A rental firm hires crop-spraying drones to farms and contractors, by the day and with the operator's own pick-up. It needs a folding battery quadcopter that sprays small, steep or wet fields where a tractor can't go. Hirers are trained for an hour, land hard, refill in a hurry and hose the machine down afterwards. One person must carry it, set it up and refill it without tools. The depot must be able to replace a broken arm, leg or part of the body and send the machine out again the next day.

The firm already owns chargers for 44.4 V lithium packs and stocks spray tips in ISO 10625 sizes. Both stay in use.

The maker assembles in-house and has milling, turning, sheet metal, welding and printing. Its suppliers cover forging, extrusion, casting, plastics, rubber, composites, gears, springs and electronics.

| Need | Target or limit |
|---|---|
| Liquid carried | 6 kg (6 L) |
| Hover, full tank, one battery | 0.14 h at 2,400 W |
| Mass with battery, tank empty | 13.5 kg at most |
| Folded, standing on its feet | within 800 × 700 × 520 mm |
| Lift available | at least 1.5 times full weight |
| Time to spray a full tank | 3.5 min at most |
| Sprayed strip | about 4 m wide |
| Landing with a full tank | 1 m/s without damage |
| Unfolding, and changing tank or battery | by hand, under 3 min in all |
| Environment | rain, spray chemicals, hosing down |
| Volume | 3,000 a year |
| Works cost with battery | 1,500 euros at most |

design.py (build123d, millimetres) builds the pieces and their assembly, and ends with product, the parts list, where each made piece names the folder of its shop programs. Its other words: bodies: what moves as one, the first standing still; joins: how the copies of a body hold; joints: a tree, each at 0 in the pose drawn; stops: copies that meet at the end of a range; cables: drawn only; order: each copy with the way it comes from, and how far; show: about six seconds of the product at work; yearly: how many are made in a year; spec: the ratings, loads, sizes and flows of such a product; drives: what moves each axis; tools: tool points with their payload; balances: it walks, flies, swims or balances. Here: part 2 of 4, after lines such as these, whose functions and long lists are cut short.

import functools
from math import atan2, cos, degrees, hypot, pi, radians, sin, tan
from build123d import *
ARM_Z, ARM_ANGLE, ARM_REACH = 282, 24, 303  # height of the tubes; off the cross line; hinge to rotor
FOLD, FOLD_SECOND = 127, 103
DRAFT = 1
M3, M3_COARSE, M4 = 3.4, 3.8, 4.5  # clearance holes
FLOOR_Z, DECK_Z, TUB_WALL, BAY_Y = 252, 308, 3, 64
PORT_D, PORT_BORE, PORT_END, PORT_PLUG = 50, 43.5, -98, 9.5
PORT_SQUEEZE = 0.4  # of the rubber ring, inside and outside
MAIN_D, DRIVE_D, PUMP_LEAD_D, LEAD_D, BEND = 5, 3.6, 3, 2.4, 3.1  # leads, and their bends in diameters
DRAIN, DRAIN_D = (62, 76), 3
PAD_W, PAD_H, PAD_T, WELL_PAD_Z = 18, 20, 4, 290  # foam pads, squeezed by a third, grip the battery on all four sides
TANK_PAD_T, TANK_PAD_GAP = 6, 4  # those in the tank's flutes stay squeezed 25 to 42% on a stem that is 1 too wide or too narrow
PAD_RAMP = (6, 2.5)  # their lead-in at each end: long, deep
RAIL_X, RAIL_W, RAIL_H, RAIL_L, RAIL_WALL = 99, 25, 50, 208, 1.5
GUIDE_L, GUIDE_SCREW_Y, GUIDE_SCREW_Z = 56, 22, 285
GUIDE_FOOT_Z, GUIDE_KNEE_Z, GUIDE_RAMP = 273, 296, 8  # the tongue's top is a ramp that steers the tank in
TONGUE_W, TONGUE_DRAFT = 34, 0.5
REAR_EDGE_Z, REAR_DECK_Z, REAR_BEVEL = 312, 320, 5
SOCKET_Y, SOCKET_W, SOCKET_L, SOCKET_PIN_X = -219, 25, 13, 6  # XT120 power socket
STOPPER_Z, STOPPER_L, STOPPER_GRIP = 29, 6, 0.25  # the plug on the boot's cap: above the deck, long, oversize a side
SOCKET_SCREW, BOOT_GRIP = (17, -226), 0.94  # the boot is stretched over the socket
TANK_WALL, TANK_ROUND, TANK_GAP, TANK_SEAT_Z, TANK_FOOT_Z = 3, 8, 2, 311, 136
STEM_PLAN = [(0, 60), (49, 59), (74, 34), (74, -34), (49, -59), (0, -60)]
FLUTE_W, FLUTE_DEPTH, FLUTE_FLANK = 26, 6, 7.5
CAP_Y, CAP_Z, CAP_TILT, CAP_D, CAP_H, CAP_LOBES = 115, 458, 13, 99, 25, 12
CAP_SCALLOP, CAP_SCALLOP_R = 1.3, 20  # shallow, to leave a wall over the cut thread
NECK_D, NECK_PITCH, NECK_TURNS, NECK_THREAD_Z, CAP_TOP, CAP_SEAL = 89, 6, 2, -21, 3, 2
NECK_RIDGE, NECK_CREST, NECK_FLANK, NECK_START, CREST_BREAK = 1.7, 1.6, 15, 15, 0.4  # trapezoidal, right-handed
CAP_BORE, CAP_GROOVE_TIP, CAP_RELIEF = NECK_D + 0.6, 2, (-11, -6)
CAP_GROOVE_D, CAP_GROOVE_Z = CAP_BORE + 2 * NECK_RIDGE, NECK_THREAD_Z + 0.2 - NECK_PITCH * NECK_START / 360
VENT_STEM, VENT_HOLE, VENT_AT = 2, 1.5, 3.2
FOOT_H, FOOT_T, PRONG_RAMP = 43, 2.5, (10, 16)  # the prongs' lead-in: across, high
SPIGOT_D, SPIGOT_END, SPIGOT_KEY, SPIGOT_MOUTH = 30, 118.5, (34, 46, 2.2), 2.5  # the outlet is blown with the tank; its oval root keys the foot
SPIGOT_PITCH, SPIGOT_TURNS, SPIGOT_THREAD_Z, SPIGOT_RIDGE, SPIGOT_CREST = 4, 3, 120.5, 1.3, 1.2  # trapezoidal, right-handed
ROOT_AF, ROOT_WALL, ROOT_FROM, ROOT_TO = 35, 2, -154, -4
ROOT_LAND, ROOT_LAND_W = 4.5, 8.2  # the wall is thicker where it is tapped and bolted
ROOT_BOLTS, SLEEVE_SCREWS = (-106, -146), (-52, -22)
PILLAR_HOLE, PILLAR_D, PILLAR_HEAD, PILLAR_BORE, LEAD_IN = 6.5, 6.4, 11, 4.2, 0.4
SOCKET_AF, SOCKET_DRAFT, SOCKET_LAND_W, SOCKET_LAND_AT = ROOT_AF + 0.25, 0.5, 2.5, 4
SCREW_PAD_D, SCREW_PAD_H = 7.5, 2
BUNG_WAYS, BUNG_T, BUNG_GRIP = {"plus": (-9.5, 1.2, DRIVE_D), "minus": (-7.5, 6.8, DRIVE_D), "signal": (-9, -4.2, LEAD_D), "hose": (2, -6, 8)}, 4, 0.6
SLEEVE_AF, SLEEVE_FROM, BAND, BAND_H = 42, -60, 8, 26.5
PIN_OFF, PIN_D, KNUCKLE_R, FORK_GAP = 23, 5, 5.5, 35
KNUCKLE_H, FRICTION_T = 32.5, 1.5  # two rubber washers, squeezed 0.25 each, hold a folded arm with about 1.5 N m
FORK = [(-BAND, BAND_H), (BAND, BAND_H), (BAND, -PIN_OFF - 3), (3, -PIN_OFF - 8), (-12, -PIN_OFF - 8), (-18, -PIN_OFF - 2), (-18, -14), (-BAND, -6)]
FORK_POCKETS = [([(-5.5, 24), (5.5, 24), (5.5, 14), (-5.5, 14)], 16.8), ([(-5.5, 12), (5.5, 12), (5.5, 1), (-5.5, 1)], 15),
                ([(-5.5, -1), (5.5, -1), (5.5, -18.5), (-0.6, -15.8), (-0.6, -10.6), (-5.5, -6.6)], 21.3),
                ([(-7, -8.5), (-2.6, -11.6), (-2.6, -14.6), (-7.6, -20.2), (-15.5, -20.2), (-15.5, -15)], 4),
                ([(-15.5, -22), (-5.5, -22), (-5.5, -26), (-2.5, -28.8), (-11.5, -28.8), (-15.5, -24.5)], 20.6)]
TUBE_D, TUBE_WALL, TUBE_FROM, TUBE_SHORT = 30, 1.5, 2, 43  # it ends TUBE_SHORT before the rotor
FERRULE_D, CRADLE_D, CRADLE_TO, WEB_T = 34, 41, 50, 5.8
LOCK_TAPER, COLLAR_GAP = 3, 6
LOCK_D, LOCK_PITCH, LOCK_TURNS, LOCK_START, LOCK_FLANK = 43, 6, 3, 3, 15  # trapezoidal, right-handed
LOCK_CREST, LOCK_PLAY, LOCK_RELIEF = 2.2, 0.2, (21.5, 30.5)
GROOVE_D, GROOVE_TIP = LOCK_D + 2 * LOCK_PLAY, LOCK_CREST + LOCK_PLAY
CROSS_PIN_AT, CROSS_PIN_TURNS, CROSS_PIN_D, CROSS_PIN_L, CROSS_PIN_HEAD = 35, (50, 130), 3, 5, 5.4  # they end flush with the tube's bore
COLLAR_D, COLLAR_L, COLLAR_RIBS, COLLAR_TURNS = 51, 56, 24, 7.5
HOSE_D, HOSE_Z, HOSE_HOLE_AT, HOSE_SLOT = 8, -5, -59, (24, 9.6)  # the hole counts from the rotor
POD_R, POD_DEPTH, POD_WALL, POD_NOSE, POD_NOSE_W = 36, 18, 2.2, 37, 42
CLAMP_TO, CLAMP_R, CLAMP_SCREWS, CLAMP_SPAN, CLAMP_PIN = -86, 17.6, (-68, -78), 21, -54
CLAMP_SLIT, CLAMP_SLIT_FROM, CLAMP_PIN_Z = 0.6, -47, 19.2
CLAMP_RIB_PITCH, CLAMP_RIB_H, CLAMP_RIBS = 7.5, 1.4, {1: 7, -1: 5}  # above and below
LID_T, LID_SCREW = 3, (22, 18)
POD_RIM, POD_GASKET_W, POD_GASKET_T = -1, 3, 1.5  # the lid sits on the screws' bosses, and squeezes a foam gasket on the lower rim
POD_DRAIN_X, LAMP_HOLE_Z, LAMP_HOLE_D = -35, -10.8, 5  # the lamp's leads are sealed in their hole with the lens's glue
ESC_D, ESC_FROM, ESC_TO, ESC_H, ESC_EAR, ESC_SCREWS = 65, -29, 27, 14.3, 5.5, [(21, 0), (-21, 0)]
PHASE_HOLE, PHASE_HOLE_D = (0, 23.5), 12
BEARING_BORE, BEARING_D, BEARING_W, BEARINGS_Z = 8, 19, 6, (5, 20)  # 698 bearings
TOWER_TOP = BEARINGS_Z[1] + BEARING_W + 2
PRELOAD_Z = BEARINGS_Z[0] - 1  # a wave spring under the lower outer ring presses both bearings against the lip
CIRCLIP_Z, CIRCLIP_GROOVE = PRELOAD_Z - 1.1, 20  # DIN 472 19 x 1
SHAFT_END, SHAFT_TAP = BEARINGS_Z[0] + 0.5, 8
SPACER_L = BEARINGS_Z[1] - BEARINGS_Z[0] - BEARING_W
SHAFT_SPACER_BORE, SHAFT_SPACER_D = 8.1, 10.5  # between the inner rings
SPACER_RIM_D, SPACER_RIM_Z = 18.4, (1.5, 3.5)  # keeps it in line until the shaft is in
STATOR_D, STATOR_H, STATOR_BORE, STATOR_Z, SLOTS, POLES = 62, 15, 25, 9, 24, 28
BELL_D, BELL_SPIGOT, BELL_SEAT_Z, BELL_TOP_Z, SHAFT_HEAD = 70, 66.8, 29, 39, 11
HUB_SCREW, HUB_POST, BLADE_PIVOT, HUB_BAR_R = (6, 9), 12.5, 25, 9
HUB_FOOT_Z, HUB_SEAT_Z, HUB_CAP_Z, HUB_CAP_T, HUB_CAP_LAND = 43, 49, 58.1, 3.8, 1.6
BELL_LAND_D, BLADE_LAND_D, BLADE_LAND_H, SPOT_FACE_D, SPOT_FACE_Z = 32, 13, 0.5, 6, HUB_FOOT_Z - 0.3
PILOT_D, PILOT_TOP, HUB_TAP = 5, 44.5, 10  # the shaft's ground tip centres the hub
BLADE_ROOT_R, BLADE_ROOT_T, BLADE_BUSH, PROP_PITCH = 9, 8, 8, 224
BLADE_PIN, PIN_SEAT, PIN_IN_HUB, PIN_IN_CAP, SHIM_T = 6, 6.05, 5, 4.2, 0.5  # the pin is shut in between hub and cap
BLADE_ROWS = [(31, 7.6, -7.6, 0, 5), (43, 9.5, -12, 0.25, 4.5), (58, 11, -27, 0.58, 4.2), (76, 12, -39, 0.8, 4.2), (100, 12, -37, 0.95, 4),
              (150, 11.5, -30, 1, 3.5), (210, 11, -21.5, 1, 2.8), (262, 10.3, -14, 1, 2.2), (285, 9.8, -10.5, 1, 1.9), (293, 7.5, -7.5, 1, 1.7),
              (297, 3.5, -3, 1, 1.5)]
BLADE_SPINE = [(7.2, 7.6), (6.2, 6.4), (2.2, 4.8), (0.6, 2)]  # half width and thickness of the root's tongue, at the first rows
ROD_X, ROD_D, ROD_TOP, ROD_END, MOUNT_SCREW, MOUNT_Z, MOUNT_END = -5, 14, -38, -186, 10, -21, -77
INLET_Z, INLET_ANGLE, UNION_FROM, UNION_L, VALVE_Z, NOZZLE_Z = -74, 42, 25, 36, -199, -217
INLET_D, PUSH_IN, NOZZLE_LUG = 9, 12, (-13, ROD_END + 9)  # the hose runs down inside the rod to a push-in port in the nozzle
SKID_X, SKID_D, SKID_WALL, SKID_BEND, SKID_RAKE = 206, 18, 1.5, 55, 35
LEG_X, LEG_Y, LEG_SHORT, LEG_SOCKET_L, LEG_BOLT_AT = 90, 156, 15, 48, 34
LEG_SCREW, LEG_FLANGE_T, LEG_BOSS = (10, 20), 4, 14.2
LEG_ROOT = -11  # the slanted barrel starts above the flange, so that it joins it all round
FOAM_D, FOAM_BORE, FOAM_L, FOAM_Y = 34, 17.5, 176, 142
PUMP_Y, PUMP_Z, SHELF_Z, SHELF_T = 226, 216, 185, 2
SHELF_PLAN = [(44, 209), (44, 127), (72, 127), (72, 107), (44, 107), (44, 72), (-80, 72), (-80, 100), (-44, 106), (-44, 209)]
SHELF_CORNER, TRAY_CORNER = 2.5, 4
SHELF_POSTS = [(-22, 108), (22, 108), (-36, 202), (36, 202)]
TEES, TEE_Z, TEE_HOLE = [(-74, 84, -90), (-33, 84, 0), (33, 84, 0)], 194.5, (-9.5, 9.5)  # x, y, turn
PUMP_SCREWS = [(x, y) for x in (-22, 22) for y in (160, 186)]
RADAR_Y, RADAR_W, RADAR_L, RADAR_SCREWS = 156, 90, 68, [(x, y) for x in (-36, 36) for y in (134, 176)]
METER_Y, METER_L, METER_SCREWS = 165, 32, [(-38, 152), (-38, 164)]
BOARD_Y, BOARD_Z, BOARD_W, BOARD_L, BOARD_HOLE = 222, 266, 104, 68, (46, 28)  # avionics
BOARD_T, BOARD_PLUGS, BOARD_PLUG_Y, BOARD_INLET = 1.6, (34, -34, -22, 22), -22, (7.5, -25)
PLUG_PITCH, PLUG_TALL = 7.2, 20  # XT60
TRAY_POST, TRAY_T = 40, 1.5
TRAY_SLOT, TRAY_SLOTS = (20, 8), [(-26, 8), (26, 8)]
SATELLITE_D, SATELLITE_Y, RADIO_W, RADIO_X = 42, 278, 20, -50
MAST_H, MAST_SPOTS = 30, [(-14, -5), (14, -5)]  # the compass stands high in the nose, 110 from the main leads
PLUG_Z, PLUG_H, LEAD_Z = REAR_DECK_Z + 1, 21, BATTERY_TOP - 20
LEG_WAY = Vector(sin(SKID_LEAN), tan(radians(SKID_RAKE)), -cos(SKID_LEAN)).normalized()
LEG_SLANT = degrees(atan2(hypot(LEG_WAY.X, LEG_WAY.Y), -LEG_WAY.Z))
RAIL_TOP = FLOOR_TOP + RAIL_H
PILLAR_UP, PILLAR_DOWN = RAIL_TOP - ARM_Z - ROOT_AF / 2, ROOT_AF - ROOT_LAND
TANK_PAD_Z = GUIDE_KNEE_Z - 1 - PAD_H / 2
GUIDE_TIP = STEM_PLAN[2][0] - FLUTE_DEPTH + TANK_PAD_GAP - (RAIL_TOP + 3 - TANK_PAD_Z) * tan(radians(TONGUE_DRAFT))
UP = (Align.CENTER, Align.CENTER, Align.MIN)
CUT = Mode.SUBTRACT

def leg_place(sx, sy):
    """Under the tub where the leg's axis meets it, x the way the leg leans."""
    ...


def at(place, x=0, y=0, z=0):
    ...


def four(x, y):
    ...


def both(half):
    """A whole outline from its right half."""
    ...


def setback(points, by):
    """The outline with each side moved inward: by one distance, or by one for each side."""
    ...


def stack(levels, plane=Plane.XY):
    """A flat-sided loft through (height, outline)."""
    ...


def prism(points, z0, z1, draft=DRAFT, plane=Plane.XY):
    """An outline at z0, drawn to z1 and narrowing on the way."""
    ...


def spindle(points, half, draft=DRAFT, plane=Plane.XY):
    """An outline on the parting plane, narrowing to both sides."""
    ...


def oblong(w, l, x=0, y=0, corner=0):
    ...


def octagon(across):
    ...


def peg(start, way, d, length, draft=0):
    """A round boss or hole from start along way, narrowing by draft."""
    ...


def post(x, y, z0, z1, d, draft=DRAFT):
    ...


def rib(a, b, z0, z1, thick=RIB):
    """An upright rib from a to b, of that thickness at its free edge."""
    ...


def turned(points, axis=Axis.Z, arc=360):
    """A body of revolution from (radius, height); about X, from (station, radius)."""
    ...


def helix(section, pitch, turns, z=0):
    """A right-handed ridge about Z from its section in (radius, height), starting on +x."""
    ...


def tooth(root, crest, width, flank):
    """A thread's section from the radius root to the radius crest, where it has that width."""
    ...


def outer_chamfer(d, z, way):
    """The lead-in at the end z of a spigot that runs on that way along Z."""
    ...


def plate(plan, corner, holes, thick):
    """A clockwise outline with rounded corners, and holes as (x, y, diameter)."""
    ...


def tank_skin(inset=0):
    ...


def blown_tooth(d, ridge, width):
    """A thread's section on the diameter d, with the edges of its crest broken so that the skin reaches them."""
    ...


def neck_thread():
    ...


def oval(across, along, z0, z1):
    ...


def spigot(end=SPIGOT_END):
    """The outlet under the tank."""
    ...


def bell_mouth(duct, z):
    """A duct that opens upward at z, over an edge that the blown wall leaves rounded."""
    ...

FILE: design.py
def spigot_way():
    across, along, high = SPIGOT_KEY
    floor = TANK_FOOT_Z + TANK_WALL
    sump = Plane.XY.offset(floor - high)
    bore = bell_mouth(post(0, 0, SPIGOT_END, floor - high + 0.5, SPIGOT_D - 2 * TANK_WALL, 0), floor - high)
    root = bell_mouth(oval(across - 2 * TANK_WALL, along - 2 * TANK_WALL, SPIGOT_END, floor + 0.5), floor)
    return bore.split(sump, Keep.BOTTOM) + root.split(sump, Keep.TOP)


def spigot_thread(play=0, turns=SPIGOT_TURNS):
    ridge = blown_tooth(SPIGOT_D, SPIGOT_RIDGE + play, SPIGOT_CREST + play)
    return Rot(0, 0, NECK_START) * helix(ridge, SPIGOT_PITCH, turns, SPIGOT_THREAD_Z)


@functools.cache
def make_tank():
    with BuildPart() as tank:
        add([tank_skin(), neck_thread(), spigot(), spigot_thread()])
        add(tank_skin(TANK_WALL), mode=CUT)
        add(spigot_way(), mode=CUT)
    return tank.part


def cap_moulding():
    scallops = CAP_D / 2 + CAP_SCALLOP_R - CAP_SCALLOP
    with BuildPart() as cap:
        with BuildSketch(Plane.XY.offset(-CAP_H)):
            Circle(CAP_D / 2)
            with PolarLocations(scallops, CAP_LOBES, 15):
                Circle(CAP_SCALLOP_R, mode=CUT)
        with BuildSketch(Plane.XY.offset(-2)):
            Circle(CAP_D / 2 - 0.4)
            with PolarLocations(scallops, CAP_LOBES, 15):
                Circle(CAP_SCALLOP_R + 0.4, mode=CUT)
        loft(ruled=True)
        add(post(0, 0, -2, 0, CAP_D - 6, 45))
        add(post(0, 0, -CAP_TOP, -CAP_H, CAP_BORE, -0.6), mode=CUT)
        # three sunken fields round the vent
        with BuildSketch():
            Circle(39)
            Circle(17, mode=CUT)
            with PolarLocations(22, 3, 60):
                Rectangle(44, 13, mode=CUT)
            Circle(9)
            Circle(5, mode=CUT)
        extrude(amount=-0.8, mode=CUT)
        Hole(VENT_STEM / 2)
        with PolarLocations(VENT_AT, 2):
            Hole(VENT_HOLE / 2)
    return cap.part


def make_tank_cap():
    groove = helix(tooth(CAP_BORE / 2 - 0.5, CAP_GROOVE_D / 2, CAP_GROOVE_TIP, NECK_FLANK), NECK_PITCH, 1, CAP_GROOVE_Z)
    with BuildPart() as cap:
        add(cap_moulding())
        add(post(0, 0, *CAP_RELIEF, CAP_GROOVE_D + 0.2, 0), mode=CUT)  # the thread is cut and needs a relief
        for n in range(-1, NECK_TURNS):
            add(Pos(0, 0, n * NECK_PITCH) * groove, mode=CUT)
    return cap.part


def make_tank_foot():
    """A cross under the tank with a prong at each corner; keyed on the outlet's oval root, and clamped by a back nut."""
    (x0, y0), (x1, y1) = STEM_PLAN[1:3]
    corner = [(x0 - 13, y0 - 0.7), (x0 - 0.5, y0 - 1), (x1 - 1, y1 - 0.5), (x1 - 1, y1 - 9)]
    prong = corner + [(x1 - 4.4, y1 - 9), (x1 - 4.4, y1 - 1.9), (x0 - 1.9, y0 - 4.4), (x0 - 13, y0 - 4.1)]
    z, low, (across, high) = TANK_FOOT_Z - FOOT_T, TANK_FOOT_Z - FOOT_H, PRONG_RAMP
    with BuildPart() as foot:
        add(prism([(0, 0), (0, 22)] + corner + [(26, 0)], TANK_FOOT_Z, z, 0))
        add(prism(prong, z, low, DRAFT))
        add(prism([(y0 - across, low), (y0, low), (y0, low + high)], 0, x1, 0, Plane.YZ), mode=CUT)
        add(stack([(z, [(33, 26.5), (31.5, 28.5), (59.5, 45.5), (61, 43.5)]),
                   (TANK_FOOT_Z - FOOT_H + 3, [(58, 42.3), (57.2, 43.4), (59.7, 45), (60.5, 43.9)])]))
        mirror(about=Plane.YZ)
        mirror(about=Plane.XZ)
        add(post(0, 0, TANK_FOOT_Z, z, SPIGOT_KEY[1] + 16, 0))
        add(oval(SPIGOT_KEY[0] + 0.6, SPIGOT_KEY[1] + 0.6, z, TANK_FOOT_Z), mode=CUT)
    return foot.part


def guide_tongue():
    """At its top. Tip and flanks follow the tank's flute, with room for the pad between."""
    inner, slope = RAIL_X - RAIL_W / 2 - 1, atan2(FLUTE_DEPTH, FLUTE_FLANK)
    tip = FLUTE_W / 2 - (GUIDE_TIP - STEM_PLAN[2][0] + FLUTE_DEPTH) * tan(slope / 2)
    half = [(inner, TONGUE_W / 2), (GUIDE_TIP + (TONGUE_W / 2 - tip) * tan(slope), TONGUE_W / 2), (GUIDE_TIP, tip)]
    return half + [(x, -y) for x, y in reversed(half)]


def make_tank_pad():
    """A strip with bevelled edges, as it lies round the tongue's tip and flanks."""
    (long, deep), low, high = PAD_RAMP, TANK_PAD_Z - PAD_H / 2, TANK_PAD_Z + PAD_H / 2
    tongue = lambda z, thick: setback(guide_tongue(), (RAIL_TOP + 3 - z) * tan(radians(TONGUE_DRAFT)) - thick)
    x, y = tongue(low, 0)[1]
    ends = [(x - FLUTE_FLANK, y + FLUTE_DEPTH), (x, y), (x, -y), (x - FLUTE_FLANK, -y - FLUTE_DEPTH)]
    with BuildPart() as pad:
        add(stack([(z, tongue(z, TANK_PAD_T - less)) for z, less in ((low, deep), (low + long, 0), (high - long, 0), (high, deep))]))
        add(prism(guide_tongue(), RAIL_TOP + 3, GUIDE_FOOT_Z, TONGUE_DRAFT), mode=CUT)
        add(prism([(0, ends[0][1])] + ends + [(0, ends[-1][1])], low, high, 0), mode=Mode.INTERSECT)
    return pad.part


def guide_pocket():
    """Two wells, with a rib between them for the tank to slide on."""
    room = prism(setback(guide_tongue(), [2.4] * 5 + [2]), RAIL_TOP + 4, GUIDE_FOOT_Z + 2.5, 0.6)
    return room - rib((GUIDE_TIP, 0), (RAIL_X, 0), GUIDE_FOOT_Z, RAIL_TOP + 5, 1.8)


def guide_ramp():
    """What is cut off the tongue's top; beside the tongue it widens upward, as the steel that forms it does."""
    top = RAIL_TOP + 3
    return stack([(GUIDE_KNEE_Z, oblong(2, 38, GUIDE_TIP - 1)), (top, oblong(GUIDE_RAMP + 4, 42, GUIDE_TIP + GUIDE_RAMP / 2 - 2))])


def guide_moulding():
    inner, top, tongue = RAIL_X - RAIL_W / 2, RAIL_TOP, guide_tongue()
    with BuildPart() as guide:
        add(prism(oblong(24, GUIDE_L, inner + 8, corner=1.5), top + 3, top))
        add(prism(oblong(4, GUIDE_L - 6, inner + 6), top + 3, TANK_SEAT_Z + (inner + 4.2) * tan(radians(DRAFT)) - 0.1, 3))
        add(prism(oblong(3, GUIDE_L - 3, inner - 1.5), top, GUIDE_FOOT_Z, 0.5))
        add(prism(tongue, top + 3, GUIDE_FOOT_Z, TONGUE_DRAFT))
        add(guide_pocket(), mode=CUT)
        add(guide_ramp(), mode=CUT)
    return guide.part


def make_tank_guide():
    """Lies on the rail under the tank's shoulder; its tongue runs in the tank's flute."""
    with BuildPart() as guide:
        add(guide_moulding())
        add([peg((RAIL_X - RAIL_W / 2 + 1, y, GUIDE_SCREW_Z), (-1, 0, 0), M3, 5) for y in (-GUIDE_SCREW_Y, GUIDE_SCREW_Y)], mode=CUT)
    return guide.part


# ---------------------------------------------------------------- folding arm

def root_hollow(grow=0):
    """The extrusion's inside, with a land on each of four sides."""
    r, land, side = ROOT_AF / 2 - ROOT_WALL + grow, ROOT_AF / 2 - ROOT_LAND + grow, ROOT_LAND_W / 2 - grow
    flat = r * tan(pi / 8)
    quarter = [(land, side), (r, side), (r, flat), (flat, r), (side, r), (side, land)]
    return [(x * c - y * s, x * s + y * c) for c, s in ((1, 0), (0, 1), (-1, 0), (0, -1)) for x, y in quarter]


def make_root_tube():
    with BuildPart() as tube:
        with BuildSketch(Plane.YZ.offset(ROOT_FROM)):
            Polygon(*octagon(ROOT_AF)[::-1], align=None)
            Polygon(*root_hollow(), align=None, mode=CUT)
        extrude(amount=ROOT_TO - ROOT_FROM)
        with Locations([(s, 0) for s in ROOT_BOLTS]):
            Cylinder(M4 / 2, ROOT_AF, mode=CUT)
            Cylinder(PILLAR_HOLE / 2, ROOT_AF, align=UP, mode=CUT)
        add([post(s, 0, ROOT_AF / 2, ROOT_AF / 2 - 1, PILLAR_HOLE + 2 * LEAD_IN, 45) for s in ROOT_BOLTS], mode=CUT)
        with Locations([(s, 0) for s in SLEEVE_SCREWS]):
            Cylinder(1.5, ROOT_AF, mode=CUT)
            Cylinder(1.5, ROOT_AF, rotation=(90, 0, 0), mode=CUT)
    return tube.part


def make_root_pillar():
    """Carries the root bolt's clamp from the brace to the tube's lower wall; origin under its head."""
    with BuildPart() as pillar:
        add(post(0, 0, 0, PILLAR_UP, PILLAR_HEAD, 0))
        add(post(0, 0, 0, -PILLAR_DOWN, PILLAR_D, 0))
        chamfer(pillar.edges().filter_by(GeomType.CIRCLE).sort_by(Axis.Z)[0], LEAD_IN)
        Hole(PILLAR_BORE / 2)
    return pillar.part


def make_root_ring():
    """Seals the root tube in the tub's port; z runs outward from its flange."""
    with BuildPart() as ring:
        plug, flange = PORT_BORE / 2 + PORT_SQUEEZE, PORT_D / 2
        add(turned([(0, -PORT_PLUG), (plug - 0.7, -PORT_PLUG), (plug - 0.1, 1 - PORT_PLUG), (plug, 0), (flange - 0.5, 0), (flange - 1, 2),
                    (flange - 4, 3.5), (0, 3.5)]))
        add(prism(octagon(ROOT_AF - 2 * PORT_SQUEEZE), 3.5, -PORT_PLUG, -0.6), mode=CUT)
    return ring.part


def make_root_bung():
    """Shuts the root tube's mouth against wash water; it grips the leads, and the hose slides through it. A knife slit leads to each hole"""
    with BuildPart() as bung:
        with BuildSketch():
            Polygon(*root_hollow(BUNG_GRIP), align=None)
            for aside, up, d in BUNG_WAYS.values():
                with Locations((aside, up)):
                    Circle(d / 2, mode=CUT)
        extrude(amount=BUNG_T / 2, both=True)
    return bung.part


def barrel_r(station):
    """The cone that both hinge halves and the collar's bore share."""
    return CRADLE_D / 2 - (station - BAND) * tan(radians(LOCK_TAPER))


def hinge_barrel(turn):
    """The collar's thread runs on over both hinge halves: the barrel, with the half turns that begin at that angle."""
    barrel = turned([(BAND - 1, 0), (BAND - 1, barrel_r(BAND - 1)), (CRADLE_TO - 1, barrel_r(CRADLE_TO - 1)), (CRADLE_TO - 0.5, 0)], Axis.X)
    ridge = helix(tooth(barrel_r(CRADLE_TO), LOCK_D / 2, LOCK_CREST, LOCK_FLANK), LOCK_PITCH, 0.6, LOCK_START)
    return barrel + [COLLAR_PLACE * Pos(0, 0, LOCK_PITCH * (n + (turn - 18) / 360)) * Rot(0, 0, turn - 18) * ridge for n in range(LOCK_TURNS)]


OUTWARD = Rot(0, 90, 0)  # turns z along x
COLLAR_PLACE = Pos(BAND, 0, 0) * OUTWARD


def fork_room():
    """Between the lugs: where the outer half lies and swings."""
    gap = FORK_GAP / 2
    r = KNUCKLE_R + 0.4
    cradle = peg((-0.3, 0, 0), (1, 0, 0), FERRULE_D + 0.1, 60)
    arc = [(r * cos(radians(a)), r * sin(radians(a)) - PIN_OFF) for a in (90, 112, 135, 157, 180)]
    slot = [(-0.3, 0), (-0.3, r - PIN_OFF)] + arc[1:] + [(-25, -PIN_OFF), (-25, -45), (70, -45), (70, 0)]
    grooves = [prism(oblong(8, 5, -12.7, z), PIN_OFF + 1, PIN_OFF - 1.2, 3, Plane.XZ) for z in (-12, -4, 4, 12)]  # they leave three ribs beside the knuckle
    return cradle + (prism(slot, -30, 30, 0) & prism(oblong(200, 2 * gap - 0.8), 0, 46, -DRAFT, Plane.XZ)) + grooves


def hinge_socket():
    """The room for the root tube."""
    land = prism(oblong(SOCKET_LAND_W, 2, SOCKET_LAND_AT, SOCKET_AF / 2 + 1), ROOT_TO, SLEEVE_FROM - 2, 0, Plane.YZ)
    lands = [Rot(turn, 0, 0) * one for one in (land, land.mirror(Plane.XZ)) for turn in (0, 90, 180, 270)]
    return prism(octagon(SOCKET_AF + 0.1), ROOT_TO, SLEEVE_FROM - 1, -SOCKET_DRAFT, Plane.YZ) - lands


def inner_hinge_moulding():
    half = SLEEVE_AF / 2
    with BuildPart() as hinge:
        sleeve = both([(half * 0.42, half), (half - 0.15, half * 0.42), (half, 0), (half - 0.15, -half * 0.42), (half * 0.42, -half)])
        add(prism(sleeve, SLEEVE_FROM, -BAND + 1, 0, Plane.YZ))
        add(prism(setback(sleeve, -0.8), SLEEVE_FROM, SLEEVE_FROM + 2.5, 0, Plane.YZ))
        pads = [Rot(turn, 0, 0) * post(s, 0, half - 1, half + SCREW_PAD_H, SCREW_PAD_D + 0.5, 5) for s in SLEEVE_SCREWS for turn in (0, 90, 180, 270)]
        add([pad & prism(setback(sleeve, -SCREW_PAD_H), SLEEVE_FROM, 0, 0, Plane.YZ) for pad in pads])
        add(spindle(FORK, BAND_H))
        add(hinge_barrel(0) & Solid.make_box(60, 30, 60, Plane((0, 0, -30))))
        walls = [prism(setback(sleeve, 0.4), SLEEVE_FROM, ROOT_TO + 1, 0, Plane.YZ), peg((-BAND, 0, 0), (1, 0, 0), CRADLE_D + 0.2, 2 * BAND)]
        for way in (1, -1):
            add(post(sum(SLEEVE_SCREWS) / 2, 0, way * (half - 1), way * (half + 1.2), 13, 10))
            # pockets leave the fork as ribs
            for pocket, floor in FORK_POCKETS:
                add(prism(pocket, way * (BAND_H + 0.1), way * floor, 1) - walls, mode=CUT)
            add(post(0, -PIN_OFF, 0, way * (BAND_H + 1), PIN_D - 0.9, -0.6), mode=CUT)
            for z0, z1, deep in ((1, 7, 5.5), (9, 14.5, 12)):
                add([prism(oblong(4.6, z1 - z0, x, way * (z0 + z1) / 2), -BAND_H - 0.1, deep - BAND_H, 2, Plane.XZ) - walls[1] for x in (-3.2, 3.2)], mode=CUT)
        add(fork_room(), mode=CUT)
        add(hinge_socket(), mode=CUT)
        add(prism(octagon(SOCKET_AF + 2), SLEEVE_FROM, SLEEVE_FROM + 2, 30, Plane.YZ), mode=CUT)
        add(peg((ROOT_TO - 1, 0, 0), (1, 0, 0), 29, 6, DRAFT), mode=CUT)
    return hinge.part


def make_inner_hinge():
    """Sleeve on the root tube, fork for the pin, and a threaded cradle for the outer half."""
    with BuildPart() as hinge:
        add(inner_hinge_moulding())
        with Locations([(s, 0) for s in SLEEVE_SCREWS]):
            Cylinder(M3 / 2, 50, mode=CUT)
            Cylinder(M3 / 2, 50, rotation=(90, 0, 0), mode=CUT)
        with Locations((0, -PIN_OFF)):
            Cylinder(PIN_D / 2 + 0.05, 60, mode=CUT)
    return hinge.part


def outer_hinge_moulding():
    high = KNUCKLE_H / 2
    stop = radians(FOLD - 180)
    with BuildPart() as hinge:
        add(turned([(0, 0), (0, FERRULE_D / 2), (BAND - 1.5, FERRULE_D / 2 - 0.02), (CRADLE_TO, FERRULE_D / 2), (CRADLE_TO, 0)], Axis.X))
        add(hinge_barrel(180) & spindle([(BAND + 1, -0.2), (60, -0.2), (60, -30), (BAND + 1, -30)], 30, 0.6))
        for way in (1, -1):
            add(post(0, -PIN_OFF, 0, way * high, 2 * KNUCKLE_R, 0.6))
        add(spindle([(0, -3), (WEB_T, -3), (WEB_T, -PIN_OFF), (0, -PIN_OFF)], high - 0.6, 0.6))
        # a heel meets the fork when the arm is folded; forced 1.5 degrees further, the pod lies on the other tub
        tip = (9.5 * cos(stop), 9.5 * sin(stop) - PIN_OFF)
        add(spindle([(0, -PIN_OFF), tip, (tip[0] + 2.2, tip[1] + 1.7), (2.6, 2 - PIN_OFF)], high - 0.6, 0.6))
        add([post(0, -PIN_OFF, 0, way * FORK_GAP, PIN_D - 0.6, -0.6) for way in (1, -1)], mode=CUT)
        add(peg((TUBE_FROM, 0, 0), (1, 0, 0), TUBE_D + 0.05, CRADLE_TO, -0.5), mode=CUT)
        add(peg((-1, 0, 0), (1, 0, 0), TUBE_D - 2 * TUBE_WALL, 4), mode=CUT)
    return hinge.part


CROSS_PINS = [Pos(CROSS_PIN_AT, 0, 0) * Rot(turn, 0, 0) * Pos(0, 0, TUBE_D / 2 - TUBE_WALL + CROSS_PIN_L) for turn in CROSS_PIN_TURNS]  # on the head's top


def cross_pin_shape(over=0):
    """A grooved pin with a countersunk head, or with over its hole."""
    r, head = CROSS_PIN_D / 2, CROSS_PIN_HEAD / 2
    return turned([(0, -CROSS_PIN_L), (r, -CROSS_PIN_L), (r, r - head), (head + over, over), (0, over)])

def make_cross_pin():
    with BuildPart() as pin:
        add(cross_pin_shape())
        chamfer(pin.edges().filter_by(GeomType.CIRCLE).sort_by(Axis.Z)[0], 0.2)
    return pin.part


def make_outer_hinge():
    """Ferrule on the carbon tube, with the knuckle and the other half of the thread."""
    with BuildPart() as hinge:
        add(outer_hinge_moulding())
        with Locations((0, -PIN_OFF)):
            Cylinder(PIN_D / 2 + 0.1, 60, mode=CUT)
        add([place * cross_pin_shape(3) for place in CROSS_PINS], mode=CUT)
    return hinge.part


def collar_moulding(stock=0):
    """With stock on its cone, which is bored in one chucking with the thread."""
    r, mouth = COLLAR_D / 2 - 1.3, barrel_r(BAND + COLLAR_GAP)
    end = CRADLE_TO - BAND + COLLAR_GAP  # as far past the barrel's end as the mouth is from the fork
    bore = [(barrel_r(BAND + end) - stock, end), (barrel_r(BAND + COLLAR_GAP + 0.6 + stock) - stock, COLLAR_GAP + 0.6 + stock)]
    with BuildPart() as collar:
        add(turned([(mouth + 0.6, COLLAR_GAP), (r, COLLAR_GAP), (r - 0.5, 30), (r - 2.5, end - 1), (18.6, end + 3), (18.4, COLLAR_L - 1), (17.4, COLLAR_L),
                    (TUBE_D / 2 + 0.2, COLLAR_L), (TUBE_D / 2 + 0.35, end + 1.5), (barrel_r(BAND + end) - 1, end), *bore]))
        flute = stack([(COLLAR_GAP, oblong(2.8, 3.2, r - 0.1)), (30, oblong(2.6, 2.4, r - 0.6)), (end - 2, oblong(1.2, 1.6, r - 2.8))])
        with PolarLocations(0, COLLAR_RIBS):
            add(flute)
    return collar.part


def make_collar():
    """z runs outward from the fork's face."""
    groove = helix(tooth(barrel_r(CRADLE_TO), GROOVE_D / 2, GROOVE_TIP, LOCK_FLANK), LOCK_PITCH, 1, LOCK_START)
    with BuildPart() as collar:
        add(collar_moulding())
        add(post(0, 0, *LOCK_RELIEF, GROOVE_D + 0.2, 0), mode=CUT)  # the thread is cut and needs a relief
        for n in range(-1, LOCK_TURNS + 1):
            add(Pos(0, 0, n * LOCK_PITCH) * groove, mode=CUT)
    return collar.part


def make_arm_tube():
    end = ARM_REACH - TUBE_SHORT
    with BuildPart() as tube:
        with BuildSketch(Plane.YZ.offset(TUBE_FROM)):
            Circle(TUBE_D / 2)
            Circle(TUBE_D / 2 - TUBE_WALL, mode=CUT)
        extrude(amount=end - TUBE_FROM)
        with Locations([Location((CROSS_PIN_AT, 0, 0), (turn, 0, 0)) for turn in CROSS_PIN_TURNS]):  # right through, so that one tube suits both hands
            Cylinder(CROSS_PIN_D / 2, 40, mode=CUT)
        add(post(ARM_REACH + CLAMP_PIN, 0, 0, 20, 4.2, 0), mode=CUT)
        with BuildSketch(Plane.XY.offset(-10)):
            with Locations((ARM_REACH + HOSE_HOLE_AT, 0)):
                SlotOverall(*HOSE_SLOT)
        extrude(amount=-10, mode=CUT)
    return tube.part


# ---------------------------------------------------------------- drive pod and motor

def pod_body(z0, z1, inset=0, draft=2.5):
    round_ = post(0, 0, z0, z1, 2 * (POD_R - inset), draft)
    nose = prism(setback([(POD_NOSE, -POD_NOSE_W / 2), (POD_NOSE, POD_NOSE_W / 2), (10, POD_NOSE_W / 2 + 2), (10, -POD_NOSE_W / 2 - 2)], inset), z0, z1, draft)
    neck = prism(setback([(-18, -29), (-18, 29), (-47, CLAMP_R + 1), (-47, -CLAMP_R - 1)], inset), z0, z1, draft)
    return round_ + nose + neck


def clamp_half(way, start):
    """Half of the tube clamp, above or below the split, with its ears and ribs."""
    shell = both([(CLAMP_R, 0), (CLAMP_R - 0.5, 7.5), (12.6, 13.2), (7, CLAMP_R)])
    shell = stack([(CLAMP_TO, [(y, way * z) for y, z in shell]), (start, [(y, way * z) for y, z in shell])], Plane.YZ)
    shell &= prism(oblong(start - CLAMP_TO, 60, (start + CLAMP_TO) / 2), 0, way * 20, 2)
    ears = prism(oblong(21, 2 * CLAMP_SPAN + 9, sum(CLAMP_SCREWS) / 2, corner=3), 0, way * 5.5, 2.5)
    crest = both([(14, way * 10), (13.4, way * (13.2 + CLAMP_RIB_H)), (7.6, way * (CLAMP_R + CLAMP_RIB_H))])
    ribs = [prism(oblong(2.4, 30, CLAMP_TO + 2 + n * CLAMP_RIB_PITCH), way * 10, way * 20, 2) & prism(crest, CLAMP_TO, start, 0, Plane.YZ)
            for n in range(CLAMP_RIBS[way])]
    return shell + ears + ribs


def clamp_slit():
    """The halves stand apart here, so that the screws draw them tight on the tube."""
    return prism(oblong(CLAMP_SLIT_FROM - CLAMP_TO + 2, 60, (CLAMP_SLIT_FROM + CLAMP_TO) / 2 - 1), -CLAMP_SLIT / 2, CLAMP_SLIT / 2, 0)


def tube_seat():
    return peg((CLAMP_TO - 1, 0, 0), (1, 0, 0), TUBE_D, 60) & spindle(oblong(60, 60, -TUBE_SHORT - 27), 20, 3)


def gasket_room():
    """Over the pod's rim, from the clamp outward."""
    return prism(oblong(100, 100, CLAMP_SLIT_FROM + 50), POD_RIM, 1, -7)


def make_pod_gasket():
    """Its two ends lie against the arm tube."""
    with BuildPart() as gasket:
        add(pod_body(POD_RIM, POD_RIM + POD_GASKET_T, draft=0))
        add(pod_body(POD_RIM, POD_RIM + POD_GASKET_T, POD_GASKET_W, 0), mode=CUT)
        add(prism(oblong(20, TUBE_D, -TUBE_SHORT), POD_RIM, POD_RIM + POD_GASKET_T, 0), mode=CUT)
    return gasket.part


def pod_casting():
    floor = POD_WALL - POD_DEPTH
    with BuildPart() as pod:
        add(pod_body(0, -POD_DEPTH))
        add(clamp_half(-1, -44))
        add([post(ROD_X + x, y, -POD_DEPTH, MOUNT_Z, 8, 5) for x, y in four(MOUNT_SCREW, MOUNT_SCREW)])
        add(pod_body(0, floor, POD_WALL), mode=CUT)
        add([prism([(x, side * y) for x, y in ((20, 20.6), (24.4, 15.6), (29.6, 18.6), (23.6, 25.6))], 0, floor - 0.5, -2.5) & pod_body(0, floor - 0.5, 1)
             for side in (1, -1)])
        add([tube_seat(), clamp_slit(), gasket_room()], mode=CUT)
        add([post(LID_SCREW[0], side * LID_SCREW[1], 0, floor - 0.5, 7, -2.5) for side in (1, -1)])
        with BuildSketch(Plane.XY.offset(-10)):
            with Locations((HOSE_HOLE_AT, 0)):
                SlotOverall(*HOSE_SLOT)
        extrude(amount=-10, taper=-3, mode=CUT)
    return pod.part


def make_pod():
    with BuildPart() as pod:
        add(pod_casting())
        add([post(x, side * CLAMP_SPAN, 0, -6, M3, 0) for x in CLAMP_SCREWS for side in (1, -1)], mode=CUT)
        add([post(LID_SCREW[0], side * LID_SCREW[1], 0, -POD_DEPTH, M3, 0) for side in (1, -1)], mode=CUT)
        add([post(ROD_X + x, y, POD_WALL - POD_DEPTH, MOUNT_Z, 3, 0) for x, y in four(MOUNT_SCREW, MOUNT_SCREW)], mode=CUT)
        add([post(POD_DRAIN_X, 0, 0, -POD_DEPTH, DRAIN_D, 0), peg((POD_NOSE, 0, LAMP_HOLE_Z), (-1, 0, 0), LAMP_HOLE_D, 5)], mode=CUT)
    return pod.part


LID_TAPS = [(LID_SCREW[0], side * LID_SCREW[1]) for side in (1, -1)] + ESC_SCREWS


def motor_base_casting(stock=0):
    with BuildPart() as base:
        add(pod_body(0, LID_T))
        add(clamp_half(1, -BELL_D / 2 - 2))
        add(post(CLAMP_PIN, 0, CLAMP_PIN_Z, 10, 8.4, -3))
        add(post(0, 0, LID_T, STATOR_Z + stock, 29.5, 3))
        add(post(0, 0, STATOR_Z, TOWER_TOP, STATOR_BORE - 0.05 + 2 * stock + 2 * bool(stock) * 0.35, 1 * bool(stock)))
        add([post(x, y, LID_T, 5, 7, 5) for x, y in LID_TAPS])
        add([tube_seat(), clamp_slit()], mode=CUT)
        add(post(*PHASE_HOLE, 0, LID_T, PHASE_HOLE_D, 5), mode=CUT)
        add(post(0, 0, 0, TOWER_TOP, BEARING_D - 1.3, 2.6), mode=CUT)
    return base.part


@functools.cache
def make_motor_base():
    """Lid of the pod, upper half of the clamp, and the tower that carries stator and bearings."""
    with BuildPart() as base:
        add(motor_base_casting())
        add(turned([(0, 0), (BEARING_D / 2 + 0.5, 0), (BEARING_D / 2, 0.5), (BEARING_D / 2, TOWER_TOP - 2), (8, TOWER_TOP - 2), (8, TOWER_TOP),
                    (0, TOWER_TOP)]), mode=CUT)
        add(post(0, 0, CIRCLIP_Z, PRELOAD_Z, CIRCLIP_GROOVE, 0), mode=CUT)
        add(outer_chamfer(STATOR_BORE - 0.05, TOWER_TOP, -1), mode=CUT)
        add([post(x, side * CLAMP_SPAN, 0, 6, 3, 0) for x in CLAMP_SCREWS for side in (1, -1)], mode=CUT)
        add([post(x, y, 0, 6, 3, 0) for x, y in LID_TAPS], mode=CUT)
        add(post(CLAMP_PIN, 0, 10, 20, 4, 0), mode=CUT)
    return base.part


LENS_FACE, LENS_H, LENS_CROWN, LENS_ROOM = oblong(POD_NOSE_W - 2, POD_DEPTH + POD_RIM - 1, corner=2.5), 8.4, 80, 5


def make_pod_lens():
    """z runs outward from the pod's nose."""
    with BuildPart() as lens:
        add(prism(LENS_FACE, 0, LENS_H + 1, 8) & peg((0, -POD_DEPTH, LENS_H - LENS_CROWN), (0, 1, 0), 2 * LENS_CROWN, 2 * POD_DEPTH))
        add(prism(setback(LENS_FACE, 1.8), 0, LENS_ROOM, 8), mode=CUT)
    return lens.part


def bell_casting(stock=0):
    r, low = BELL_D / 2, BEARINGS_Z[1] + BEARING_W
    spigot = BELL_SPIGOT / 2 - 0.025 + stock
    return turned([(3.65, low - stock), (5.4, low - stock), (5.8, BELL_TOP_Z - 6), (13.5, BELL_TOP_Z - 6), (15, BELL_TOP_Z - 3), (29, BELL_TOP_Z - 3.5),
                   (30.8, BELL_TOP_Z - 6), (31.2, low - stock), (spigot, low - stock), (spigot + 0.3 * stock, BELL_SEAT_Z - stock), (r, BELL_SEAT_Z - stock),
                   (r - 0.15, BELL_SEAT_Z + 4.5), (r - 1.3, BELL_TOP_Z - 2.4), (r - 4, BELL_TOP_Z - 0.8), (BELL_LAND_D / 2, BELL_TOP_Z - 0.3),
                   (BELL_LAND_D / 2 - 0.3 - stock, BELL_TOP_Z + stock), (3.15, BELL_TOP_Z + stock)])


def make_bell():
    with BuildPart() as bell:
        add(bell_casting())
        add([post(0, 0, 20, 40, BEARING_BORE, 0), outer_chamfer(BELL_SPIGOT - 0.05, BEARINGS_Z[1] + BEARING_W, 1)], mode=CUT)
        add([post(x, y, 32, 40, 3, 0) for x, y in four(*HUB_SCREW)], mode=CUT)
    return bell.part


def make_shaft():
    r, pilot, seat = BEARING_BORE / 2, PILOT_D / 2 - 0.005, BEARINGS_Z[1] + BEARING_W
    with BuildPart() as shaft:
        add(turned([(2.5, SHAFT_END), (r - LEAD_IN, SHAFT_END), (r, SHAFT_END + LEAD_IN), (r, seat + 1), (r + 0.015, seat + 1.5), (r + 0.015, BELL_TOP_Z),
                    (SHAFT_HEAD / 2, BELL_TOP_Z), (SHAFT_HEAD / 2, BELL_TOP_Z + 2), (pilot, BELL_TOP_Z + 2), (pilot, PILOT_TOP - LEAD_IN),
                    (pilot - LEAD_IN, PILOT_TOP), (0, PILOT_TOP), (0, SHAFT_END + SHAFT_TAP + 4.3),
                    (2.1, SHAFT_END + SHAFT_TAP + 3), (2.1, SHAFT_END + SHAFT_TAP), (2.5, SHAFT_END + SHAFT_TAP)]))
    return shaft.part


def ring(bore, outside, high, z=0):
    with BuildPart() as part:
        with BuildSketch(Plane.XY.offset(z)):
            Circle(outside / 2)
            Circle(bore / 2, mode=CUT)
        extrude(amount=high)
    return part.part


def make_shaft_spacer():
    with BuildPart() as spacer:
        add([post(0, 0, 0, SPACER_L, SHAFT_SPACER_D, 0), post(0, 0, *SPACER_RIM_Z, SPACER_RIM_D, 0)])
        with Locations((0, 0, SPACER_L)):
            CounterSinkHole(SHAFT_SPACER_BORE / 2, SHAFT_SPACER_BORE / 2 + LEAD_IN, counter_sink_angle=90)
    return spacer.part


def make_bearing_spring():
    """Three waves, at its working height."""
    thick = 0.25
    wave = (BEARINGS_Z[0] - PRELOAD_Z - thick) / 2
    turns = [radians(10 * n) for n in range(36)]
    rims = [Edge.make_spline([(d / 2 * cos(a), d / 2 * sin(a), wave + wave * cos(3 * a)) for a in turns], periodic=True) for d in (15.3, 18.6)]
    with BuildPart() as spring:
        extrude(Face.make_surface_from_curves(*rims), amount=thick, dir=(0, 0, 1))
    return spring.part


def make_stator():
    """Laminations with 24 teeth."""
    with BuildPart() as stator:
        with BuildSketch(Plane.XY.offset(STATOR_Z)):
            Circle(STATOR_D / 2)
            Circle(STATOR_D / 2 - 1.2, mode=CUT)
            with PolarLocations(STATOR_D / 2, SLOTS, 180 / SLOTS):
                Rectangle(4, 1.8, mode=CUT)
            with PolarLocations(24, SLOTS):
                Rectangle(12.6, 2.6)
            Circle(19)
            Circle(STATOR_BORE / 2, mode=CUT)
        extrude(amount=STATOR_H)
    return stator.part


def make_windings():
    """A coil on each tooth, and the ring of leads that joins them."""
    with BuildPart() as coils:
        coil = stack([(19.1, oblong(4.7, STATOR_H + 3.6, corner=0.9)), (29.4, oblong(7.2, STATOR_H + 6, corner=1.8))], Plane.YZ)
        coil -= prism(oblong(2.6, STATOR_H), 18, 31, 0, Plane.YZ)
        with PolarLocations(0, SLOTS):
            add(Pos(0, 0, STATOR_Z + STATOR_H / 2) * coil)
        add(ring(35, 41, 1.5, STATOR_Z - 1.7))
    return coils.part


def make_rotor_ring():
    """Steel back iron with 28 magnets."""
    with BuildPart() as rotor:
        add(ring(BELL_SPIGOT, BELL_D - 0.4, BELL_SEAT_Z - 4.5, 4.5))
        with BuildSketch(Plane.XY.offset(STATOR_Z)):
            with PolarLocations(STATOR_D / 2 + 1.5, POLES):
                Rectangle(2.2, 5.8)
        extrude(amount=STATOR_H)
    return rotor.part


# ---------------------------------------------------------------- propeller

def hub_bar():
    end = BLADE_PIVOT + HUB_BAR_R
    quarter = [(8.6, 5.6), (14, HUB_BAR_R), (end - 5, HUB_BAR_R), (end - 1.5, 6.5), (end, 2.6)]
    return both(quarter + [(x, -y) for x, y in reversed(quarter)])


def hub_casting(stock=0):
    bar = HUB_SEAT_Z - BLADE_LAND_H
    with BuildPart() as hub:
        add(post(0, 0, HUB_FOOT_Z, BELL_TOP_Z - stock, 31, 3))
        add(prism(hub_bar(), HUB_FOOT_Z, bar, 2.5))
        add([post(side * BLADE_PIVOT, 0, bar, HUB_SEAT_Z + stock, BLADE_LAND_D, 10) for side in (1, -1)])
        add([post(side * HUB_POST, 0, bar, HUB_CAP_Z + stock, 6.6, 2) for side in (1, -1)])
        add(post(0, 0, BELL_TOP_Z + 2.6, BELL_TOP_Z - 1, SHAFT_HEAD + 0.8, -2), mode=CUT)
        add(prism(oblong(14, 7, corner=1), HUB_SEAT_Z, PILOT_TOP, 5), mode=CUT)
        add([post(x, y, HUB_FOOT_Z, BELL_TOP_Z - 1, M3, -2) for x, y in four(*HUB_SCREW)], mode=CUT)
    return hub.part


def make_hub():
    with BuildPart() as hub:
        add(hub_casting())
        add([post(side * HUB_POST, 0, HUB_CAP_Z, HUB_CAP_Z - deep, d, 0) for side in (1, -1) for d, deep in ((3, HUB_TAP), (2.5, HUB_TAP + 2))], mode=CUT)
        add(post(0, 0, BELL_TOP_Z, HUB_SEAT_Z, PILOT_D, 0), mode=CUT)
        add([post(x, y, SPOT_FACE_Z, HUB_FOOT_Z, SPOT_FACE_D, 0) for x, y in four(*HUB_SCREW)], mode=CUT)
        add([post(side * BLADE_PIVOT, 0, HUB_SEAT_Z - PIN_IN_HUB, HUB_SEAT_Z, PIN_SEAT, 0) for side in (1, -1)], mode=CUT)
    return hub.part


def hub_cap_casting(stock=0):
    top = HUB_CAP_Z + HUB_CAP_T
    with BuildPart() as cap:
        add(prism(setback(hub_bar(), -stock * tan(radians(3))), HUB_CAP_Z - stock, top, 3))
        # a land over each blade pin, and a dimple in the middle
        add([prism(oblong(15, 15, side * (BLADE_PIVOT - 0.2), corner=4.4), top, top + HUB_CAP_LAND, 20) for side in (1, -1)])
        add(post(0, 0, top, top - 0.8, 7, 20), mode=CUT)
        add([post(side * HUB_POST, 0, HUB_CAP_Z - stock, top, M3, 0) for side in (1, -1)], mode=CUT)
    return cap.part


def make_hub_cap():
    with BuildPart() as cap:
        add(hub_cap_casting())
        add([post(side * BLADE_PIVOT, 0, HUB_CAP_Z, HUB_CAP_Z + PIN_IN_CAP, PIN_SEAT, 0) for side in (1, -1)], mode=CUT)
    return cap.part


def blade_line(row, t):
    """A point of the camber line, t running from the leading edge (0) to the trailing edge (1)."""
    radius, lead, trail, share, _ = row
    y = lead + (trail - lead) * t
    return Vector(radius - BLADE_PIVOT, y, share * (y * PROP_PITCH / (2 * pi * radius) + 0.16 * (lead - trail) * t * (1 - t) * 0.8))


def blade_section(row):
    ts = (0, 0.06, 0.2, 0.4, 0.7, 1)
    edge = 1 + (row[4] - 1) * max(0, 1 - 2 * row[3])
    thick = [edge + (row[4] - edge) * f for f in (0, 0.5, 0.92, 0.98, 0.6, 0)]
    back, face = ([blade_line(row, t) + Vector(0, 0, way * h / 2) for t, h in zip(ts, thick)] for way in (1, -1))
    return Wire([Edge.make_spline(back, parameters=list(ts)), Edge.make_line(back[-1], face[-1]), Edge.make_spline(face, parameters=list(ts)),
                 Edge.make_line(face[0], back[0])])


def spine_section(row, half, thick):
    """The tongue that carries the eye's thickness out into the blade, across the pitch axis."""
    _, lead, trail, _, _ = row
    middle = lambda y: blade_line(row, (lead - y) / (lead - trail))
    return Wire.make_polygon([middle(y * half) + Vector(0, 0, z * thick / 2) for y, z in ((1, 0), (0.6, 1), (-0.6, 1), (-1, 0), (-0.6, -1), (0.6, -1))])


@functools.cache
def make_blade_ccw():
    """Origin on its pivot; it leads toward +y."""
    with BuildPart() as blade:
        add(Solid.make_loft([blade_section(row) for row in BLADE_ROWS], ruled=True))
        for way in (1, -1):
            add(post(0, 0, 0, way * BLADE_ROOT_T / 2, 2 * BLADE_ROOT_R))
        add(Solid.make_loft([spine_section(row, *size) for row, size in zip(BLADE_ROWS, BLADE_SPINE)], ruled=True))
        add(spindle([(0, -8), (6.5, -8), (6.5, 8), (0, 8)], BLADE_ROWS[0][4] / 2 + 0.1))
        add([prism(oblong(17, 2.8, 14.3, corner=0.8), way * 1.6, way * BLADE_ROOT_T, -3) for way in (1, -1)], mode=CUT)  # the tongue is cored
        Cylinder(BLADE_BUSH / 2, 10, mode=CUT)
    return blade.part


def make_blade_cw():
    with BuildPart() as blade:
        add(make_blade_ccw())
        mirror(about=Plane.XZ, mode=Mode.REPLACE)
    return blade.part


# ---------------------------------------------------------------- spray rod

INLET = Pos(0, 0, INLET_Z) * Rot(0, -INLET_ANGLE, 0)  # z up the hose


def rod_mount_moulding():
    with BuildPart() as mount:
        add(spindle(oblong(2 * MOUNT_SCREW + 8, 3.5, y=MOUNT_Z - 1.75), MOUNT_SCREW + 4, 0.5, Plane.XZ))
        add(turned([(0, MOUNT_Z - 2), (10.4, MOUNT_Z - 2), (9.5, MOUNT_END + 0.3), (0, MOUNT_END)]))
        add(INLET * post(0, 0, 5, 14.5, INLET_D + 3, 0))
        gussets = both([(MOUNT_SCREW + 3.6, MOUNT_Z - 2), (9, MOUNT_Z - 30)])
        add([spindle(gussets, 1.1, 1, Plane.XZ), prism(gussets, -1.1, 1.1, 0, Plane.YZ) & spindle(oblong(2.2, 40, y=MOUNT_Z - 18), 15, 0.6, Plane.XZ)])
        add(post(0, 0, MOUNT_Z, ROD_TOP + 3, 14, 2), mode=CUT)
        add(post(0, 0, ROD_TOP, MOUNT_END - 1, ROD_D + 0.05, -0.5), mode=CUT)
        add([post(x, y, MOUNT_Z - 4, MOUNT_Z + 1, M3, -0.6) for x, y in four(MOUNT_SCREW, MOUNT_SCREW)], mode=CUT)
    return mount.part


def make_rod_mount():
    """Flange under the pod and socket for the rod; the hose enters from the arm's side."""
    with BuildPart() as mount:
        add(rod_mount_moulding())
        add(INLET * post(0, 0, 2, 30, INLET_D, 0), mode=CUT)
    return mount.part


def drop_hose(d):
    """From inside the union, in through the rod's wall and down to the nozzle."""
    with BuildPart() as hose:
        with BuildLine() as path:
            FilletPolyline(at(INLET, z=UNION_FROM + PUSH_IN), at(INLET), (0, 0, ROD_END - PUSH_IN), radius=BEND * HOSE_D)
        with BuildSketch(Plane(path.line @ 0, x_dir=(0, 1, 0), z_dir=path.line % 0)):
            Circle(d / 2)
        sweep()
    return hose.part


def make_rod():
    with BuildPart() as rod:
        add(ring(ROD_D - 3, ROD_D, ROD_TOP - ROD_END, ROD_END))
        add(drop_hose(INLET_D), mode=CUT)
    return rod.part


def make_hose_stub():
    with BuildPart() as hose:
        add(drop_hose(HOSE_D))
        add(drop_hose(5), mode=CUT)
    return hose.part


def make_union_body():
    with BuildPart() as body:
        add(turned([(4.8, 5), (6.5, 5), (6.5, 14), (5.6, 16), (5.6, UNION_L - 16), (6.5, UNION_L - 14), (6.5, UNION_L - 5), (4.8, UNION_L - 5)]))
    return body.part


def make_union_collets():
    with BuildPart() as collets:
        add(turned([(4, 0), (6.6, 0), (6.6, 2.5), (5.6, 5), (4.8, 5), (4.8, UNION_L - 5), (5.6, UNION_L - 5), (6.6, UNION_L - 2.5), (6.6, UNION_L),
                    (4, UNION_L),
                    (4, UNION_L - PUSH_IN), (2.5, UNION_L - PUSH_IN), (2.5, PUSH_IN), (4, PUSH_IN)]))
    return collets.part


def make_nozzle_body():
    """Clamps on the rod and takes the hose in a push-in port; its anti-drip diaphragm valve points to the arm's root."""
    x, z = NOZZLE_LUG
    with BuildPart() as body:
        add(turned([(3, NOZZLE_Z - 8), (8, NOZZLE_Z - 8), (8, ROD_END - 22), (9.5, ROD_END - 20), (9.5, ROD_END + 4), (10.5, ROD_END + 5), (10.5, ROD_END + 12),
                    (9, ROD_END + 15), (ROD_D / 2, ROD_END + 15), (ROD_D / 2, ROD_END), (HOSE_D / 2, ROD_END), (HOSE_D / 2, ROD_END - PUSH_IN),
                    (3, ROD_END - PUSH_IN)]))
        add(Pos(0, 0, VALVE_Z) * turned([(-5, 0), (-5, 8), (-15, 10), (-16, 13.5), (-29, 13.5), (-31, 9), (-38, 8), (-38, 0)], Axis.X))
        with Locations(Location((-22.5, 0, VALVE_Z), (0, 90, 0))):
            with PolarLocations(13.5, 8):
                Box(2, 3, 12)
        add(prism(oblong(9, 9, x + 0.5), z - 3.5, z + 3.5, 0))
        add(prism(oblong(14, 1, x + 1), ROD_END + 2, ROD_END + 16, 0), mode=CUT)
        add([peg((x, 0, z), (0, 1, 0), M3, 10), peg((x, 0, z), (0, -1, 0), 3, 5)], mode=CUT)
    return body.part


def make_nozzle_cap():
    """Bayonet cap with its flat-fan tip."""
    z = NOZZLE_Z
    with BuildPart() as cap:
        add(turned([(8, z), (13, z), (13, z - 12), (11, z - 19), (5, z - 20), (4, z - 25), (0.8, z - 25), (0.8, z - 22), (3, z - 20), (3, z - 8), (8, z - 8)]))
        add([prism(oblong(3, 8, 0, side * 14), z - 5, z - 20, 0) for side in (1, -1)])
    return cap.part


# ---------------------------------------------------------------- landing gear

def skid_path():
    """The right skid's corners, from the front leg's top to the rear leg's."""
    top = Vector(LEG_X, LEG_Y, FLOOR_Z)
    knee = top + LEG_WAY * ((FOAM_D / 2 - FLOOR_Z) / LEG_WAY.Z)
    top += LEG_WAY * LEG_SHORT
    return [top, knee, Vector(knee.X, -knee.Y, knee.Z), Vector(top.X, -top.Y, top.Z)]


def make_skid():
    with BuildPart() as skid:
        with BuildLine() as path:
            FilletPolyline(*skid_path(), radius=SKID_BEND)
        with BuildSketch(Plane(path.line @ 0, z_dir=path.line % 0)):
            Circle(SKID_D / 2)
            Circle(SKID_D / 2 - SKID_WALL, mode=CUT)
        sweep()
        for sy in (1, -1):
            add(leg_place(1, sy) * LEG_AXIS * peg((0, -15, LEG_BOLT_AT), (0, 1, 0), 4.2, 30), mode=CUT)
    return skid.part


LEG_AXIS = Rot(0, 180 - LEG_SLANT, 0)  # z down the leg


def leg_bore():
    """The skid's seat, and the core that goes on from it through the flange."""
    return LEG_AXIS * (post(0, 0, LEG_SHORT, LEG_SOCKET_L + 1, SKID_D + 0.1, -0.5) + post(0, 0, LEG_SHORT, -12, SKID_D - 2.2, 2))


def leg_socket_moulding():
    across = Plane.XZ
    with BuildPart() as socket:
        add(LEG_AXIS * turned([(0, LEG_ROOT), (11.2, LEG_ROOT), (12.6, LEG_SHORT), (12.6, LEG_SOCKET_L - 4), (12, LEG_SOCKET_L),
                               (0, LEG_SOCKET_L + 0.3)]))
        add(spindle([(-17, 0), (24, 0), (24, -LEG_FLANGE_T), (-17, -LEG_FLANGE_T)], LEG_SCREW[1] + 6, 0.6, across))
        add(spindle([(10, -2), (23, -2), (33, -24), (26, -24)], 1.5, 1, across))
        add(LEG_AXIS * peg((0, -LEG_BOSS, LEG_BOLT_AT), (0, 1, 0), 9, 2 * LEG_BOSS))
        add(Solid.make_box(80, 80, 20, Plane((-40, -40, 0))), mode=CUT)
        add(leg_bore(), mode=CUT)
    return socket.part


def make_leg_socket():
    """Origin on the tub's floor; the leg leans toward +x."""
    with BuildPart() as socket:
        add(leg_socket_moulding())
        add(LEG_AXIS * peg((0, -15, LEG_BOLT_AT), (0, 1, 0), 4.2, 30), mode=CUT)
        add([post(x, y, 1, -LEG_FLANGE_T - 1, M4, 0) for x, y in four(*LEG_SCREW)], mode=CUT)
    return socket.part


def make_skid_sleeve():
    with BuildPart() as sleeve:
        add(ring(FOAM_BORE, FOAM_D, FOAM_L, -FOAM_L / 2))
        fillet(sleeve.edges().filter_by(GeomType.CIRCLE).group_by(SortBy.RADIUS)[-1], 5)
    return sleeve.part


# ---------------------------------------------------------------- pump shelf, avionics, power

def tee_hole(x, y, turn):
    """A push-in tee's fixing hole lies between its run and its branch."""
    return at(Pos(x, y, 0) * Rot(0, 0, turn), *TEE_HOLE)[:2]


SHELF_HOLES = [(x, y, M3) for x, y in SHELF_POSTS + PUMP_SCREWS + RADAR_SCREWS + METER_SCREWS + [tee_hole(*tee) for tee in TEES]]
TRAY_PLAN = both([(30, 58), (62, 28), (62, -36)])
TRAY_HOLES = [(x, y, M3) for x, y in four(*BOARD_HOLE) + [(x, y + SATELLITE_Y - BOARD_Y) for x, y in MAST_SPOTS]]


def make_shelf():
    return plate(SHELF_PLAN, SHELF_CORNER, SHELF_HOLES, SHELF_T)


def make_tray():
    with BuildPart() as tray:
        add(plate(TRAY_PLAN, TRAY_CORNER, TRAY_HOLES, TRAY_T))
        with BuildSketch():
            with Locations(TRAY_SLOTS):
                SlotOverall(*TRAY_SLOT)
        extrude(amount=TRAY_T, mode=CUT)
    return tray.part


def make_power_board():
    with BuildPart() as board:
        with BuildSketch():
            Rectangle(BOARD_W, BOARD_L)
            with Locations(four(*BOARD_HOLE)):
                Circle(1.6, mode=CUT)
            with Locations([(x, BOARD_PLUG_Y + end * PLUG_PITCH / 2) for x in BOARD_PLUGS for end in (1, -1)]):
                Circle(2.25, mode=CUT)
        extrude(amount=BOARD_T)
    return board.part


STOPPER_X = 33


def stopper_wells():
    """Room for the socket's two pins."""
    return [peg((STOPPER_X - STOPPER_L - 1, 0, REAR_DECK_Z + STOPPER_Z + side * SOCKET_PIN_X), (1, 0, 0), 6.2, STOPPER_L + 1, DRAFT) for side in (1, -1)]


def make_socket_boot():
    """Rubber rim round the power socket, with its cap standing open on a strap; the cap's keyed plug grips in the socket's mouth."""
    z, middle = REAR_DECK_Z, REAR_DECK_Z + STOPPER_Z
    stopper = [(y, middle - x) for x, y in plug_nose(STOPPER_GRIP)]
    with BuildPart() as boot:
        add(prism(oblong(38, 20, corner=3), z, z + 3, 3))
        add(prism([(17, z), (30, z), (34.5, z + 2), (37.5, z + 7), (38.5, z + 46), (36.5, z + 46), (35.6, z + 7.6), (33.2, z + 3.6), (29.6, z + 2),
                   (17, z + 2)], -5, 5, 0, Plane.XZ))
        add(prism(oblong(SOCKET_L + 3, SOCKET_W + 4, y=middle, corner=2), 37.6, 35, 3, Plane.YZ))
        add(prism(oblong(SOCKET_L - 0.5, SOCKET_W - 0.5, y=middle, corner=1.5), 35, STOPPER_X, 3, Plane.YZ))
        add(stack([(STOPPER_X, stopper), (STOPPER_X - STOPPER_L + 1.5, stopper), (STOPPER_X - STOPPER_L, setback(stopper, 0.8))], Plane.YZ))
        add(stopper_wells(), mode=CUT)
        add(prism(oblong(SOCKET_W * BOOT_GRIP, SOCKET_L * BOOT_GRIP), z, PLUG_Z, 0), mode=CUT)
        add(prism(oblong(SOCKET_W + 1, SOCKET_L + 1), PLUG_Z, z + 3, -3), mode=CUT)
    return boot.part
